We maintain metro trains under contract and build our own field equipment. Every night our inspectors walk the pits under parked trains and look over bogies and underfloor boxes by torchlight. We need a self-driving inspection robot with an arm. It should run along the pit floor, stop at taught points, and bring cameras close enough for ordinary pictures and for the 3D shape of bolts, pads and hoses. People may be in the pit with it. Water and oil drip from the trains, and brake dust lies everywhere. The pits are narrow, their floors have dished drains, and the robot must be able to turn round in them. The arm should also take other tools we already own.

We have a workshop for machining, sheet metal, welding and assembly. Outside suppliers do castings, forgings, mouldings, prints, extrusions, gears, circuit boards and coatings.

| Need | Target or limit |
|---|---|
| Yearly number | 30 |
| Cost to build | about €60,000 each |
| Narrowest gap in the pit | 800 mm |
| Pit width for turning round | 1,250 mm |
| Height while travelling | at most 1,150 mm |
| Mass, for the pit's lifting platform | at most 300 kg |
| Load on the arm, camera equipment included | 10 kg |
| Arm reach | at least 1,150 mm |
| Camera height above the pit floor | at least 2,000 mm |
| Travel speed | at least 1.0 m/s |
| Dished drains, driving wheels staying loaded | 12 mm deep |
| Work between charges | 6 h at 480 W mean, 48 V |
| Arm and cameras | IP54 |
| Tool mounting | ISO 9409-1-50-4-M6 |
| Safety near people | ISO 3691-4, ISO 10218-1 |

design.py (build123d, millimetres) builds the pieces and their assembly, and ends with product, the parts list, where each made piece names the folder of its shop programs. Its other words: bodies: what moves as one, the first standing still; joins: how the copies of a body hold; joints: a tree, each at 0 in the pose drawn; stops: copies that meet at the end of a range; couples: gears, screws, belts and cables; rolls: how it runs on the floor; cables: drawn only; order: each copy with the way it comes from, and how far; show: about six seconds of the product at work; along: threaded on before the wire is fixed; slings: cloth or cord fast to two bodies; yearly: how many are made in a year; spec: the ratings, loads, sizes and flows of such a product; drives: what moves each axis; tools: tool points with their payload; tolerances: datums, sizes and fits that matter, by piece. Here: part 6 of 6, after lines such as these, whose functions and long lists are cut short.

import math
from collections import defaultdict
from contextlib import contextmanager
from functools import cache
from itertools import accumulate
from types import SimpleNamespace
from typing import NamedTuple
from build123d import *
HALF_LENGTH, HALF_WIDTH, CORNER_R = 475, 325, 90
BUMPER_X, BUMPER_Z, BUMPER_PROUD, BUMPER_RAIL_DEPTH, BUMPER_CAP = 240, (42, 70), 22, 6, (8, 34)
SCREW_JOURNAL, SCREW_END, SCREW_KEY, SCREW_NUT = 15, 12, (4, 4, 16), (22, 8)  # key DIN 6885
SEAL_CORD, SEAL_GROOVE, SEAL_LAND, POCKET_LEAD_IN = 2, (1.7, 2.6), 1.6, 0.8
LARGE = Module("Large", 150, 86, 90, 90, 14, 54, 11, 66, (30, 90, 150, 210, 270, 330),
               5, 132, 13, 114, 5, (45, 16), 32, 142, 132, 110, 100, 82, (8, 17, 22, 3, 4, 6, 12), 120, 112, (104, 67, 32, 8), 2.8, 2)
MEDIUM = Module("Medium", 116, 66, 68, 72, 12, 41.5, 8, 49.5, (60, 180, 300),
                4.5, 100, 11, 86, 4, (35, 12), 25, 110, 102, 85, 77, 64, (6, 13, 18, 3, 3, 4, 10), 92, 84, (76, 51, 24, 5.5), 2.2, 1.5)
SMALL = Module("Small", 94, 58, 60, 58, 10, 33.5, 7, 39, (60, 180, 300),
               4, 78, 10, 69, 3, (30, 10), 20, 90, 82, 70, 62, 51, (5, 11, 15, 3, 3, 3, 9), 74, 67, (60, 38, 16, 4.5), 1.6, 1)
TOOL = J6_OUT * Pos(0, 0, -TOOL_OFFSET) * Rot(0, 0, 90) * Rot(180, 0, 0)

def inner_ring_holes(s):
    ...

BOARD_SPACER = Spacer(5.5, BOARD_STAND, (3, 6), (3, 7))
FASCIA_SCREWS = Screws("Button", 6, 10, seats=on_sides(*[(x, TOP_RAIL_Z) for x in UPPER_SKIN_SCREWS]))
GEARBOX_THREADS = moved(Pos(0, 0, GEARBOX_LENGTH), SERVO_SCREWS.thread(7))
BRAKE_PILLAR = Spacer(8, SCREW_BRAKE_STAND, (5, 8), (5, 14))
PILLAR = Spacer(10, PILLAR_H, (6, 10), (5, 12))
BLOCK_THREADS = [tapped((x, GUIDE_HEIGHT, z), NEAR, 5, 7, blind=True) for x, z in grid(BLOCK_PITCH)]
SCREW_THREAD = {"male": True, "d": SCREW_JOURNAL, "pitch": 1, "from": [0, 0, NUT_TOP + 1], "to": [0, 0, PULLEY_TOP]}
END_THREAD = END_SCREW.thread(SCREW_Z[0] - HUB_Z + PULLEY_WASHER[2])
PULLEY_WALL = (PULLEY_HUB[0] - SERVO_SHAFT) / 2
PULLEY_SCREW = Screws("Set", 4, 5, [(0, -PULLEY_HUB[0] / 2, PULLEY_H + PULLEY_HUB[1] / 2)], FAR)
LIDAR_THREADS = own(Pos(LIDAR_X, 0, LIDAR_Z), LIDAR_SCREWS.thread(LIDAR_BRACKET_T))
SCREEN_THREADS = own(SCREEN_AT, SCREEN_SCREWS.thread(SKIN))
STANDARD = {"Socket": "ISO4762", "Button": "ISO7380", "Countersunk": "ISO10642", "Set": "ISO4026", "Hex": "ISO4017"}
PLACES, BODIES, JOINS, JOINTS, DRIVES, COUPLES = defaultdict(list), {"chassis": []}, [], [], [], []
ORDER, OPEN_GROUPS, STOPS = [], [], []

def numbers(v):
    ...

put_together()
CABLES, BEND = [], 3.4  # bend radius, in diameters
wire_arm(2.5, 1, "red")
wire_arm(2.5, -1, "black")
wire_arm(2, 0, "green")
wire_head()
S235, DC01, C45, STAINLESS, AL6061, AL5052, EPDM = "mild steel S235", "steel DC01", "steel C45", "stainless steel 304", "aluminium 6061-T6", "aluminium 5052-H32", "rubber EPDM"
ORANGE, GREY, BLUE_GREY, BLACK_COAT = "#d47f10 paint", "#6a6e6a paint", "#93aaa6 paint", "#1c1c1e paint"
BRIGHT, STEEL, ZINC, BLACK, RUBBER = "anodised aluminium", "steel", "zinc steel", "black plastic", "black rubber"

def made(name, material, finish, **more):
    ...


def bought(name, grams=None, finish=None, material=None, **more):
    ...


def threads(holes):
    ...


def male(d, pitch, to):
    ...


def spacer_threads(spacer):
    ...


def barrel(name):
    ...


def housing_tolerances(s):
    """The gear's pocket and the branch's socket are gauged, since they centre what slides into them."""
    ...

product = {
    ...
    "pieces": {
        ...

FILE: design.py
        "Tower tie": made("Tower tie", S235, BLACK_COAT),
        "Shelf": made("Shelf", S235, BLACK_COAT),
        "Battery tray": made("Battery tray", S235, BLACK_COAT),
        "Battery latch": made("Battery latch", S235, ZINC),
        "Front skin": made("Front skin", DC01, ORANGE),
        "Front fascia": made("Front fascia", DC01, ORANGE),
        "Rear skin": made("Rear skin", DC01, ORANGE),
        "Screen panel": made("Screen panel", DC01, ORANGE),
        "Side panel": made("Side panel", DC01, ORANGE),
        "Service pan": made("Service pan", DC01, ORANGE),
        "Slot floor": made("Slot floor", DC01, ORANGE),
        "Slot ceiling": made("Slot ceiling", DC01, ORANGE),
        "Deck": made("Deck", AL5052, "#c9c7c2 paint"),
        "Corner window": made("Corner window", "acrylic", "#08080c plastic"),
        "Light diffuser": made("Light diffuser", "acrylic", "#55e6f0 plastic"),
        "Intake hood": made("Intake hood", "PA12", ORANGE),
        "Lidar bracket": made("Lidar bracket", AL5052, BLACK_COAT),
        "Contact block": made("Contact block", "acetal (POM)", "black plastic"),
        "Charging contact": made("Charging contact", "copper", "nickel"),
        "Electrical plate": made("Electrical plate", "galvanised steel DX51D", ZINC),
        "Distribution board": made("Distribution board", "FR4", "green plastic"),
        "Swing arm": made("Swing arm", AL6061, BRIGHT),
        "Caster arm": made("Caster arm", S235, ZINC),
        "Wheel guard": made("Wheel guard", "galvanised steel DX51D", ZINC),
        "Pivot block": made("Pivot block", AL6061, BRIGHT),
        "Axle": made("Axle", C45, "blackened steel"),
        "Wheel hub": made("Wheel hub", AL6061, BRIGHT),
        "Lift tower": made("Lift tower", AL6061, BRIGHT),
        "Carriage plate": made("Carriage plate", AL6061, BRIGHT),
        "Carriage cheek": made("Carriage cheek", AL6061, BRIGHT),
        "Lift plate": made("Lift plate", AL6061, BRIGHT),
        "Nut bracket": made("Nut bracket", AL6061, BRIGHT),
        "Bearing bracket": made("Bearing bracket", AL6061, BRIGHT),
        "Drive plate": made("Drive plate", AL6061, BRIGHT),
        "Motor nut plate": made("Motor nut plate", S235, ZINC),
        "Stop block": made("Stop block", AL6061, BRIGHT),
        "Head base": made("Head base", AL6061, BRIGHT),
        "Head shelf": made("Head shelf", AL6061, BRIGHT),
        "Head gasket": made("Head gasket", EPDM, RUBBER),
        "Shelf seal": made("Shelf seal", "foam", RUBBER),
        "Pulley cover": made("Pulley cover", DC01, ZINC),
        "Drive spacer": made("Drive spacer", AL6061, BRIGHT),
        "Lift cover": made("Lift cover", DC01, ORANGE),
        "Collar half": made("Collar half", AL5052, ORANGE),
        "Collar seal": made("Collar seal", EPDM, RUBBER),
        "Long bellows bar": made("Long bellows bar", AL6061, BRIGHT),
        "Short bellows bar": made("Short bellows bar", AL6061, BRIGHT),
        "Large housing": made("Large housing", "aluminium A356", GREY),
        "Large cap": made("Large cap", "PA12", BLUE_GREY),
        "Large gasket": made("Large gasket", "foam", RUBBER),
        "Large seam band": made("Large seam band", EPDM, RUBBER),
        "Large output flange": made("Large output flange", "aluminium 7075-T6", BRIGHT),
        "Large slide ring": made("Large slide ring", "acetal (POM)", "black plastic"),
        "Large wire tube": made("Large wire tube", STAINLESS, STEEL),
        "Large bearing plate": made("Large bearing plate", AL6061, "aluminium"),
        "Large stator housing": made("Large stator housing", AL6061, "aluminium"),
        "Large rotor shaft": made("Large rotor shaft", C45, STEEL),
        "Large flexspline": bought("strain wave gear size 32, 100:1, hollow hat type, with crossed roller bearing", 220, STEEL),
        "Large output bearing outer ring": bought("strain wave gear size 32, 100:1, hollow hat type, with crossed roller bearing", 1100, STEEL),
        "Large output bearing inner ring": bought("strain wave gear size 32, 100:1, hollow hat type, with crossed roller bearing", 860, STEEL, threads=threads(inner_ring_holes(LARGE))),
        "Large circular spline": bought("strain wave gear size 32, 100:1, hollow hat type, with crossed roller bearing", 560, STEEL),
        "Large wave generator": bought("strain wave gear size 32, 100:1, hollow hat type, with crossed roller bearing", 330, STEEL),
        "Large stator": bought("frameless servo motor 104 x 32, 48 V, 4.6 N m", 1050, "copper"),
        "Large rotor": bought("frameless servo motor 104 x 32, 48 V, 4.6 N m", 480, STEEL),
        "Large output seal": bought(f"ORING {LARGE.gear_d - 2 * SEAL_CORD}x{SEAL_CORD}", material="rubber NBR"),
        "Large clutch spring": bought("nested wave spring 23.4 x 33, 3 waves, 6 turns of 0.3, free height 4.9, 480 N at 2.6", finish=STEEL, material="spring steel", flexible=True),
        "Medium housing": made("Medium housing", "aluminium A356", GREY),
        "Medium cap": made("Medium cap", "PA12", BLUE_GREY),
        "Medium gasket": made("Medium gasket", "foam", RUBBER),
        "Medium seam band": made("Medium seam band", EPDM, RUBBER),
        "Medium output flange": made("Medium output flange", "aluminium 7075-T6", BRIGHT),
        "Medium slide ring": made("Medium slide ring", "acetal (POM)", "black plastic"),
        "Medium wire tube": made("Medium wire tube", STAINLESS, STEEL),
        "Medium bearing plate": made("Medium bearing plate", AL6061, "aluminium"),
        "Medium stator housing": made("Medium stator housing", AL6061, "aluminium"),
        "Medium rotor shaft": made("Medium rotor shaft", C45, STEEL),
        "Medium flexspline": bought("strain wave gear size 25, 100:1, hollow hat type, with crossed roller bearing", 120, STEEL),
        "Medium output bearing outer ring": bought("strain wave gear size 25, 100:1, hollow hat type, with crossed roller bearing", 470, STEEL),
        "Medium output bearing inner ring": bought("strain wave gear size 25, 100:1, hollow hat type, with crossed roller bearing", 410, STEEL, threads=threads(inner_ring_holes(MEDIUM))),
        "Medium circular spline": bought("strain wave gear size 25, 100:1, hollow hat type, with crossed roller bearing", 260, STEEL),
        "Medium wave generator": bought("strain wave gear size 25, 100:1, hollow hat type, with crossed roller bearing", 160, STEEL),
        "Medium stator": bought("frameless servo motor 76 x 24, 48 V, 2.1 N m", 430, "copper"),
        "Medium rotor": bought("frameless servo motor 76 x 24, 48 V, 2.1 N m", 230, STEEL),
        "Medium output seal": bought(f"ORING {MEDIUM.gear_d - 2 * SEAL_CORD}x{SEAL_CORD}", material="rubber NBR"),
        "Medium clutch spring": bought("nested wave spring 23.4 x 33, 3 waves, 3 turns of 0.3, free height 4.9, 240 N at 2.6", finish=STEEL, material="spring steel", flexible=True),
        "Small housing": made("Small housing", "aluminium A356", GREY),
        "Small cap": made("Small cap", "PA12", BLUE_GREY),
        "Small gasket": made("Small gasket", "foam", RUBBER),
        "Small seam band": made("Small seam band", EPDM, RUBBER),
        "Small output flange": made("Small output flange", "aluminium 7075-T6", BRIGHT),
        "Small slide ring": made("Small slide ring", "acetal (POM)", "black plastic"),
        "Small wire tube": made("Small wire tube", STAINLESS, STEEL),
        "Small bearing plate": made("Small bearing plate", AL6061, "aluminium"),
        "Small stator housing": made("Small stator housing", AL6061, "aluminium"),
        "Small rotor shaft": made("Small rotor shaft", C45, STEEL),
        "Small flexspline": bought("strain wave gear size 20, 100:1, hollow hat type, with crossed roller bearing", 70, STEEL),
        "Small output bearing outer ring": bought("strain wave gear size 20, 100:1, hollow hat type, with crossed roller bearing", 240, STEEL),
        "Small output bearing inner ring": bought("strain wave gear size 20, 100:1, hollow hat type, with crossed roller bearing", 205, STEEL, threads=threads(inner_ring_holes(SMALL))),
        "Small circular spline": bought("strain wave gear size 20, 100:1, hollow hat type, with crossed roller bearing", 150, STEEL),
        "Small wave generator": bought("strain wave gear size 20, 100:1, hollow hat type, with crossed roller bearing", 85, STEEL),
        "Small stator": bought("frameless servo motor 60 x 16, 48 V, 0.8 N m", 190, "copper"),
        "Small rotor": bought("frameless servo motor 60 x 16, 48 V, 0.8 N m", 70, STEEL),
        "Small output seal": bought(f"ORING {SMALL.gear_d - 2 * SEAL_CORD}x{SEAL_CORD}", material="rubber NBR"),
        "Small clutch spring": bought("nested wave spring 23.4 x 33, 3 waves, 2 turns of 0.27, free height 4.9, 120 N at 2.6", finish=STEEL, material="spring steel", flexible=True),
        "Elbow housing": made("Elbow housing", "aluminium A356", GREY),
        "Brake star wheel": made("Brake star wheel", C45, "blackened steel"),
        "Clutch ring": made("Clutch ring", STAINLESS, STEEL),
        "Driver board": made("Driver board", "FR4", "green plastic"),
        "Arm foot": made("Arm foot", AL6061, BRIGHT),
        "Upper arm root": made("Upper arm root", AL6061, BRIGHT),
        "Upper arm tube": made("Upper arm tube", AL6061, BRIGHT),
        "Upper arm sleeve": made("Upper arm sleeve", AL6061, BRIGHT),
        "Forearm tube": made("Forearm tube", AL6061, BRIGHT),
        "Forearm sleeve": made("Forearm sleeve", AL6061, BRIGHT),
        "Tool flange": made("Tool flange", AL6061, BRIGHT),
        "Head cover": made("Head cover", AL6061, "#9a958c paint"),
        "Lens hood": made("Lens hood", AL6061, BRIGHT),
        "Rotor bearing outer ring": bought("BEARING 6805"),
        "Rotor bearing inner ring": bought("BEARING 6805"),
        "Axle bearing outer ring": bought("BEARING 6005"),
        "Axle bearing inner ring": bought("BEARING 6005"),
        "Wave washer": bought("bearing preload wave washer 32 x 36.6, 4 waves, 1 turn of 0.45, free height 2.5, 120 N at 1", 1, STEEL, "spring steel"),
        "Medium wave washer": bought("nested bearing preload wave washer 32 x 36.6, 4 waves, 2 turns of 0.45, free height 3, 240 N at 1.5", 1.8, STEEL, "spring steel"),
        "Large wave washer": bought("nested bearing preload wave washer 32 x 36.6, 4 waves, 3 turns of 0.45, free height 3.5, 360 N at 2", 2.7, STEEL, "spring steel"),
        "Tube bearing outer ring": bought("sealed ball bearing 6701, 12 x 18 x 4", 1.8, STEEL),
        "Tube bearing inner ring": bought("sealed ball bearing 6701, 12 x 18 x 4", 1.2, STEEL),
        "Shaft seal": bought("radial shaft seal 12 x 18 x 3", 1, RUBBER, "rubber NBR"),
        "Friction washer": bought("friction washer 23.2 x 33 x 1, moulded clutch lining", 0.8, "#5a4a38 plastic"),
        "Clutch shim": bought("shim washer 23 x 33 x 0.5, chosen from 0.2 to 0.8", 1.7, STEEL, "spring steel"),
        "Clutch circlip": bought("circlip DIN 471 23 x 1.2", 1.6, "blackened steel", "spring steel", flexible=True),
        "Brake solenoid": bought("pin brake solenoid 48 V 2 W, spring applied, holds 5 N m", 12, STEEL),
        "Brake pin": bought("pin brake solenoid 48 V 2 W, spring applied, holds 5 N m", 0.7, STEEL),
        "Motor encoder ring": bought("absolute magnetic encoder ring 30 x 44 on a 23 hub, 32 pole pairs with nonius track", 14, BLACK),
        "Output encoder ring": bought("absolute magnetic encoder ring 12 x 29, 32 pole pairs with nonius track", 5, BLACK),
        "Encoder reader": bought("read head for two concentric nonius rings, 19 bit absolute, SPI, 12 V 0.6 W", 10, "green plastic"),
        "Board spacer": bought("hexagon spacer M3 x 16, male and female", 3, "brass", threads=spacer_threads(BOARD_SPACER)),
        "Tube bush": bought("flanged edge bush 8.6 x 10 x 5", 0.2, "white plastic", "acetal (POM)"),
        "Wire grommet": bought("membrane grommet 17, pierced for three wires", 0.6, RUBBER, "rubber"),
        "Wire saddle": bought("self-adhesive wire saddle 2.6 x 8", 0.2, "white plastic", "PA6"),
        "Tool socket": bought("M8 tool socket, 8 pins, 24 V", 6, "nickel", threads=[male(8, 1, -8)]),
        "Tool module": bought("potted CAN input and output module, 48 V in, 24 V 0.6 A out", 18, BLACK),
        "Head dowel": bought("ISO2338 6x12"),
        "Foot dowel": bought("ISO2338 8x20"),
        "Dowel": bought("ISO2338 6x16"),
        "Clocking pin": bought("ISO2338 4x8"),
        "Pivot pin": bought("hardened dowel pin ISO 8734 16 x 70", 110, STEEL),
        "Head camera": bought("GigE camera 5 MP with 12 mm lens, fed by PoE and triggered over its link, 3 W", 140, BLACK),
        "Camera hub": bought("camera hub fed by PoE+: two GigE ports with PoE, three switched 12 V light outputs, 3 W", 110, "aluminium"),
        "Patch plug": bought("RJ45 plug with latching clip and boot, on a slim patch lead", 3, "blue plastic"),
        "Lens window": bought("glass window 38 x 2", 6, "clear", "glass"),
        "Pattern projector": bought("laser pattern projector 12 x 40, 12 V 1 W", 20, BLACK),
        "Fill light": bought("LED fill light 12 V 4 W", 18, "white plastic"),
        "Lead bush": bought("cable grommet 1.5 x 4", 0.2, RUBBER, "rubber"),
        "Grommet": bought("cable grommet 6 x 9", 1, RUBBER, "rubber"),
        "Cap plug": bought("rubber plug 6.3 x 3.5", 0.1, RUBBER, "rubber"),
        "Elbow strap": bought("hook-and-loop strap 25 with conduit clip", 35, BLACK, "PA6"),
        "Wrist strap": bought("hook-and-loop strap 60 with conduit clip", 55, BLACK, "PA6"),
        "Conduit saddle": bought("self-adhesive conduit clip 22", 12, BLACK, "PA6"),
        "Caster plate": bought("swivel caster 100 x 32, polyurethane, 200 kg", 420, ZINC),
        "Caster fork": bought("swivel caster 100 x 32, polyurethane, 200 kg", 480, ZINC),
        "Caster wheel": bought("swivel caster 100 x 32, polyurethane, 200 kg", 600, "#7a2c1e plastic"),
        "Tyre": bought("polyurethane tyre 200 x 45 x 170", 900, "#7a2c1e plastic"),
        "Pivot bush": bought("sintered bronze bush 16 x 20 x 36", 28, "bronze", "sintered bronze"),
        "Circlip": bought("circlip DIN 471 25 x 1.2", 2, "blackened steel", "spring steel", flexible=True),
        "Wheel key": bought("parallel key DIN 6885 A 8 x 7 x 28", 12, STEEL),
        "Stop nut": bought("ISO4032 M10"),
        "Floor grommet": bought("cable grommet 12 x 16", 2, RUBBER, "rubber"),
        "Lock nut M4": bought("ISO10511 M4"),
        "Switch nut": bought("ISO4035 M12x1"),
        "Clinch nut M3": bought("CLINCH M3"),
        "Clinch nut M4": bought("CLINCH M4"),
        "Gearbox case": bought("planetary gearbox size 60, 25:1, 40 N m, with clamping hub", 850, "aluminium", threads=threads(GEARBOX_THREADS)),
        "Gearbox output": bought("planetary gearbox size 60, 25:1, 40 N m, with clamping hub", 250, STEEL),
        "Gearbox input": bought("planetary gearbox size 60, 25:1, 40 N m, with clamping hub", 120, STEEL),
        "Servo motor": bought("servo motor 48 V 400 W, 1.27 N m, 3000 rpm, with absolute encoder and brake 1.5 N m", 1400, "black paint"),
        "Servo shaft": bought("servo motor 48 V 400 W, 1.27 N m, 3000 rpm, with absolute encoder and brake 1.5 N m", 350, STEEL),
        "Guide rail": bought("profile rail size 20, 520 long", 1150, STEEL),
        "Guide block": bought("profile rail block size 20 (HGH20CA)", 300, STEEL, threads=threads(BLOCK_THREADS)),
        "Ball screw": bought("ball screw 20 x 5, 469 long, with flange nut and machined end", 1020, STEEL, threads=[SCREW_THREAD, *threads(END_THREAD)]),
        "Ball nut": bought("ball screw 20 x 5, 469 long, with flange nut and machined end", 340, STEEL),
        "Bearing nut": bought("bearing lock nut M15 x 1, with locking screw", 20, "blackened steel", threads=[{**male(SCREW_JOURNAL, 1, -SCREW_NUT[1]), "male": False}]),
        "Bearing spacer": bought("ground bearing spacer 15 x 22 x 10", 16, STEEL),
        "Pulley washer": bought("large washer DIN 440 5.5 x 18 x 2", 3.6, ZINC),
        "Screw key": bought("parallel key DIN 6885 A 4 x 4 x 16", 2, STEEL),
        "Cable saddle": bought("screw-on cable tie saddle M5, with tie", 3, BLACK, "PA6"),
        "Screw bearing housing": bought("fixed end bearing unit FK15, two angular contact bearings 7002", 330, "blackened steel"),
        "Screw bearing sleeve": bought("fixed end bearing unit FK15, two angular contact bearings 7002", 70, STEEL),
        "Motor pulley": bought("toothed pulley HTD 5M, 20 teeth, for 15 mm, with two flanges", 45, "aluminium", threads=threads(PULLEY_SCREW.thread(0, PULLEY_WALL))),
        "Screw pulley": bought("toothed pulley HTD 5M, 40 teeth, for 15 mm, with two flanges", 180, "aluminium"),
        "Screw brake": bought("flat spring-applied brake 100 x 19, 4 N m, 24 V 12 W, with keyed hub and speed sensor", 780, "blackened steel"),
        "Screw brake hub": bought("flat spring-applied brake 100 x 19, 4 N m, 24 V 12 W, with keyed hub and speed sensor", 80, STEEL),
        "Brake pillar": bought("hexagon spacer M5 x 35, male and female", 14, ZINC, threads=spacer_threads(BRAKE_PILLAR)),
        "Lift belt": bought("toothed belt HTD 500-5M-15", 30, RUBBER, "rubber"),
        "Buffer": bought("rubber buffer pad 18 x 30 x 14", 9, RUBBER, "rubber"),
        "Limit switch": bought("inductive limit switch M12, flush, range 4 mm, 24 V", 25, "nickel", threads=[male(12, 1, 40)]),
        "Cover pillar": bought("hexagon spacer 44 long, M6 male and M5 female", 28, ZINC, threads=spacer_threads(PILLAR)),
        "Bellows": bought("rectangular bellows 444 x 332, 8 folds, coated fabric", 450, "#0c0c10 fabric", "fabric"),
        "Battery": bought("LiFePO4 battery 48 V (51.2 V, 16 cells) 70 Ah with protection board, thermistor, CAN charge gauge and handles", 35000, "#2b4a78 paint"),
        "Computer": bought("industrial computer 24 V 60 W", 3200, "dark grey paint"),
        "Arm controller": bought("arm controller 48 V DC, 1000 W peak", 4300, "aluminium"),
        "Servo drive": bought("servo drive 48 V 30 A peak, with 24 V logic supply, safe torque off, brake output and release input", 600, "dark grey paint"),
        "Contactor": bought("two-pole DC contactor 100 A, 24 V coil, two mirror contacts", 430, BLACK),
        "Main fuse": bought("main fuse 80 A 58 V in holder", 120, BLACK),
        "Branch fuse block": bought("fuse block 58 V with two feeds, fuses 4 x 25 A, 30 A and 10 A", 140, BLACK),
        "Contact sleeve": bought("spacer sleeve 8 x 5.2 x 10", 2.5, "brass", "brass C360"),
        "Cable lug": bought("ring lug M5 for 6 mm2", 3, "nickel", "copper"),
        "Top-hat rail": bought("top-hat rail EN 60715 35 x 7.5, 360 long", 120, ZINC),
        "Board standoff": bought("STANDOFF M3x8"),
        "Charge relay": bought("two-pole DC relay 40 A 60 V, 24 V coil, with signal contact and rail clip", 210, "grey plastic"),
        "Safety controller": bought("two-channel safety controller 24 V 5 W, with feedback inputs, speed monitor, brake output and rail clip", 280, "yellow plastic"),
        "Motion controller": bought("motion controller 24 V 8 W, with rail clip", 420, "grey plastic"),
        "Ethernet switch": bought("Ethernet switch, 8 ports with PoE+, 24 V 5 W, with rail clip", 350, "grey plastic"),
        "Radio": bought("wireless LAN client 24 V 6 W, with rail clip", 300, "grey plastic"),
        "Precharge relay": bought("two-pole precharge relay 60 V with 10 ohm 50 W resistor, 24 V coil, with rail clip", 160, "grey plastic"),
        "Converter 24 V": bought("DC converter 48 V to 24 V, 10 A, with rail clip", 750, "aluminium"),
        "Converter 12 V": bought("DC converter 48 V to 12 V, 5 A, with rail clip", 400, "aluminium"),
        "Antenna": bought("wireless LAN antenna, self-adhesive", 30, BLACK),
        "Lidar": bought("planar lidar scanner 270 degrees, 24 V 10 W", 1100, "#16161c plastic", threads=threads(LIDAR_THREADS)),
        "Touchscreen": bought("touchscreen 7 inch, 24 V 7 W", 600, "#2c3f86 plastic", threads=threads(SCREEN_THREADS)),
        "Fan": bought("fan 120 x 25, 24 V 3 W", 170, BLACK),
        "Fan guard": bought("wire finger guard for a 120 mm fan", 38, ZINC),
        "Fan filter": bought("filter grille for a 120 mm fan, with washable mat", 55, BLACK),
        "Light strip": bought("flexible LED strip, blue, 24 V 3 W", 45, "white plastic"),
        "Floor light": bought("LED bar, blue, 24 V 1 W", 12, "#3aa8ff plastic"),
        "Bumper rail": bought("C-rail 29 x 6 for a switching edge, bent to order", 280, BRIGHT, "aluminium 6063-T6"),
        "Bumper edge": bought("switching safety edge 28 x 16 with snap-in foot, two channels", 450, RUBBER, "rubber"),
        "Side bumper rail": bought("C-rail 29 x 6 for a switching edge, straight, 446 long", 120, BRIGHT, "aluminium 6063-T6"),
        "Side bumper edge": bought("switching safety edge 28 x 16 with snap-in foot, two channels, 446 long", 190, RUBBER, "rubber"),
        "Bumper cap": bought("end cap for a switching edge 28 x 16", 8, RUBBER, "rubber"),
        "Stop button": bought("emergency stop button 22 mm, two break contacts", 75, "#b01828 plastic", threads=barrel("Stop button")),
        "Halt button": bought("push button 22 mm, red", 40, "#c83848 plastic", threads=barrel("Halt button")),
        "Start button": bought("push button 22 mm, flat", 35, STEEL, threads=barrel("Start button")),
        "Key switch": bought("key switch 22 mm, brake release", 60, STEEL, threads=barrel("Key switch")),
        "Mode selector": bought("selector switch 22 mm", 45, BLACK, threads=barrel("Mode selector")),
        "Isolator": bought("battery isolator switch 100 A 60 V", 150, "#b01828 plastic", threads=barrel("Isolator")),
        "Charging socket": bought("touch-proof charging socket 22 mm, two poles, 30 A 60 V, with screw cap", 40, BLACK, threads=barrel("Charging socket")),
        "Front camera": bought("navigation camera M46, 12 V 2 W", 120, "#14100e plastic", threads=barrel("Front camera")),
        "Ultrasonic sensor": bought("ultrasonic sensor M30, 24 V", 90, "#e6dcb4 plastic", threads=barrel("Ultrasonic sensor")),
        "Conduit gland": bought("cable gland M25, IP68, with sealing washer and a slit insert that grips one 6 mm cord", 35, BLACK, threads=barrel("Conduit gland")),
        "Ring nut M22": bought("ring nut M22 x 1.5", 4, BLACK, threads=[{**male(22, 1.5, -5), "male": False}]),
        "Ring nut M25": bought("ring nut M25 x 1.5", 4, BLACK, threads=[{**male(25, 1.5, -5), "male": False}]),
        "Ring nut M30": bought("ring nut M30 x 1.5", 4, BLACK, threads=[{**male(30, 1.5, -5), "male": False}]),
        "Ring nut M46": bought("ring nut M46 x 1.5", 4, BLACK, threads=[{**male(46, 1.5, -5), "male": False}]),
        "Hood screw": bought("TAPPING 2.9x9.5"),
        **{name: bought(f"{STANDARD[name.split()[0]]} {name.split()[2]}") for name in PLACES if " screw M" in name},
        FASCIA_SCREWS.name: bought("ISO7380 M6x10", finish="blackened steel"),
    },
    "bodies": BODIES,
    # Every screw that runs in metal and has no lock nut goes in with medium thread lock.
    "joins": JOINS,
    "joints": JOINTS,
    "stops": STOPS,
    "couples": COUPLES,
    "drives": DRIVES,
    "tolerances": {f"{s.name} housing": housing_tolerances(s) for s in (LARGE, MEDIUM, SMALL)},
    "slings": [["Bellows-1", "chassis", "lift"]],
    "tools": [{"on": "Tool flange-1", "at": numbers(TOOL.position), "payload_kg": 10}],
    "rolls": {"along": [-1, 0, 0], "wheels": [["left wheel", "Tyre-1"], ["right wheel", "Tyre-2"], *[[f"caster wheel {k}", f"Caster wheel-{k}"] for k in (1, 2, 3, 4)]]},

    # Rails
    #   48 V, 80 A: battery > main fuse > isolator > two two-pole contactors in series (8 mm cables). Six hours' work take 80 % of the 3580 Wh.
    #     The first contactor shuts with no load; the precharge relay then bridges the second for 0.5 s through 10 ohm (5 A into 7 mF), and that shuts.
    #     After the contactors, on a 25 A branch fuse each: three servo drives (30 A peak) and the arm controller (21 A peak).
    #     Before them, on a 10 A branch fuse: the two converters. Past the first contactor, plus and minus are drawn as one twin cable
    #     Charging, 6 mm2: contacts > two-pole charge relay > 30 A branch fuse > isolator > main fuse > battery. The dock feeds the relay's coil
    #     through the pilot and the minus contact, so the pads are dead out of the dock and a flat robot charges in it. The charging socket
    #     beside the isolator takes a portable charger to the same fuse.
    #   24 V, 10 A: converter > distribution board > fused branches for computer, controls, sensors, fans, lights and the contactors' coils.
    #     The controls' branch also feeds the logic and brake outputs of the servo drives, and by PoE+ the head (18 W).
    #     The coils and the safety contacts each have a plug that fits no other header.
    #   12 V, 5 A: converter > front camera.
    # Motors, brakes and encoders
    #   Left wheel, right wheel, lift: a servo drive each, one 7 mm hybrid cable with phases, brake and encoder.
    #     The key switch puts 24 V on the release input of the two wheel drives, whether the contactors are shut or open.
    #   Brake on the lift's screw: the safety controller, by a 4 mm cable with coil (0.5 A) and speed sensor. It is released only while the lift
    #     moves, and falls in at a stop, without power, or above 70 mm/s, which a lift with a broken belt passes within 2 mm.
    #   Six arm joints: a driver board each (24 A), on two 48 V wires (2.5 mm2, fine strands, PTFE) and the CAN lead from the arm controller, passed on through the wire tubes.
    #     Supply and phases (2.5, 1.5 or 0.75 mm2) go into screw terminals from the side; brake, encoder reader and CAN have plugs of three different sizes.
    #     The chain ends at the tool module, which terminates the bus and gives the tool socket its 24 V.
    # Sensors and controls
    #   Safety controller: stop button (two channels), halt and start buttons, key switch, mode selector, both bumper edges (each with a side edge in series), lidar, one ultrasonic
    #     sensor ahead and two astern, the precharge relay's coil. At a stop the drives brake under power; after 0.5 s it switches off their torque,
    #     and each channel drops one contactor. It starts again only if the mirror contacts of both have closed.
    #   Motion controller: the servo drives' bus, two limit switches, touchscreen, the charge relay's signal contact, the lights' switch on the
    #     distribution board, and the battery's gauge, by which it makes for the dock at 20 %.
    #   Ethernet switch: computer, motion controller, safety controller, arm controller, radio (two antennas), lidar, front camera, and the head's
    #     hub, which feeds, links and triggers both cameras by a patch lead each, and switches projector and fill lights.
    #   Fans, light strips and floor lights: the distribution board.
    "cables": CABLES,
    "order": ORDER,
    "show": [
        {"move": {"roll": 500}, "seconds": 1.2},
        {"move": {"lift": 200, "shoulder": 60, "elbow": -50}, "seconds": 1.4},
        {"move": {"base": 60, "shoulder": 85, "elbow": -170, "wrist 1": -50, "wrist 2": 40, "wrist 3": 150}, "seconds": 1.4},
        {"light": True, "seconds": 0.4},
        {"move": {"lift": 300, "base": -40, "shoulder": 70, "elbow": -120, "wrist 1": -90, "wrist 2": -30, "wrist 3": 175}, "seconds": 1.2},
        {"move": {"lift": 200, "base": 0, "shoulder": 60, "elbow": -50, "wrist 1": 0, "wrist 2": 0, "wrist 3": 0}, "seconds": 1.0},
        {"move": {"lift": 0, "shoulder": 0, "elbow": 0}, "seconds": 1.0},
    ],
    "spec": {"grams": 250000, "size": [2 * (HALF_LENGTH + BUMPER_PROUD), 2 * (HALF_WIDTH + BUMPER_PROUD), None], "volts": 48, "watts": 480, "run_hours": 6},
}
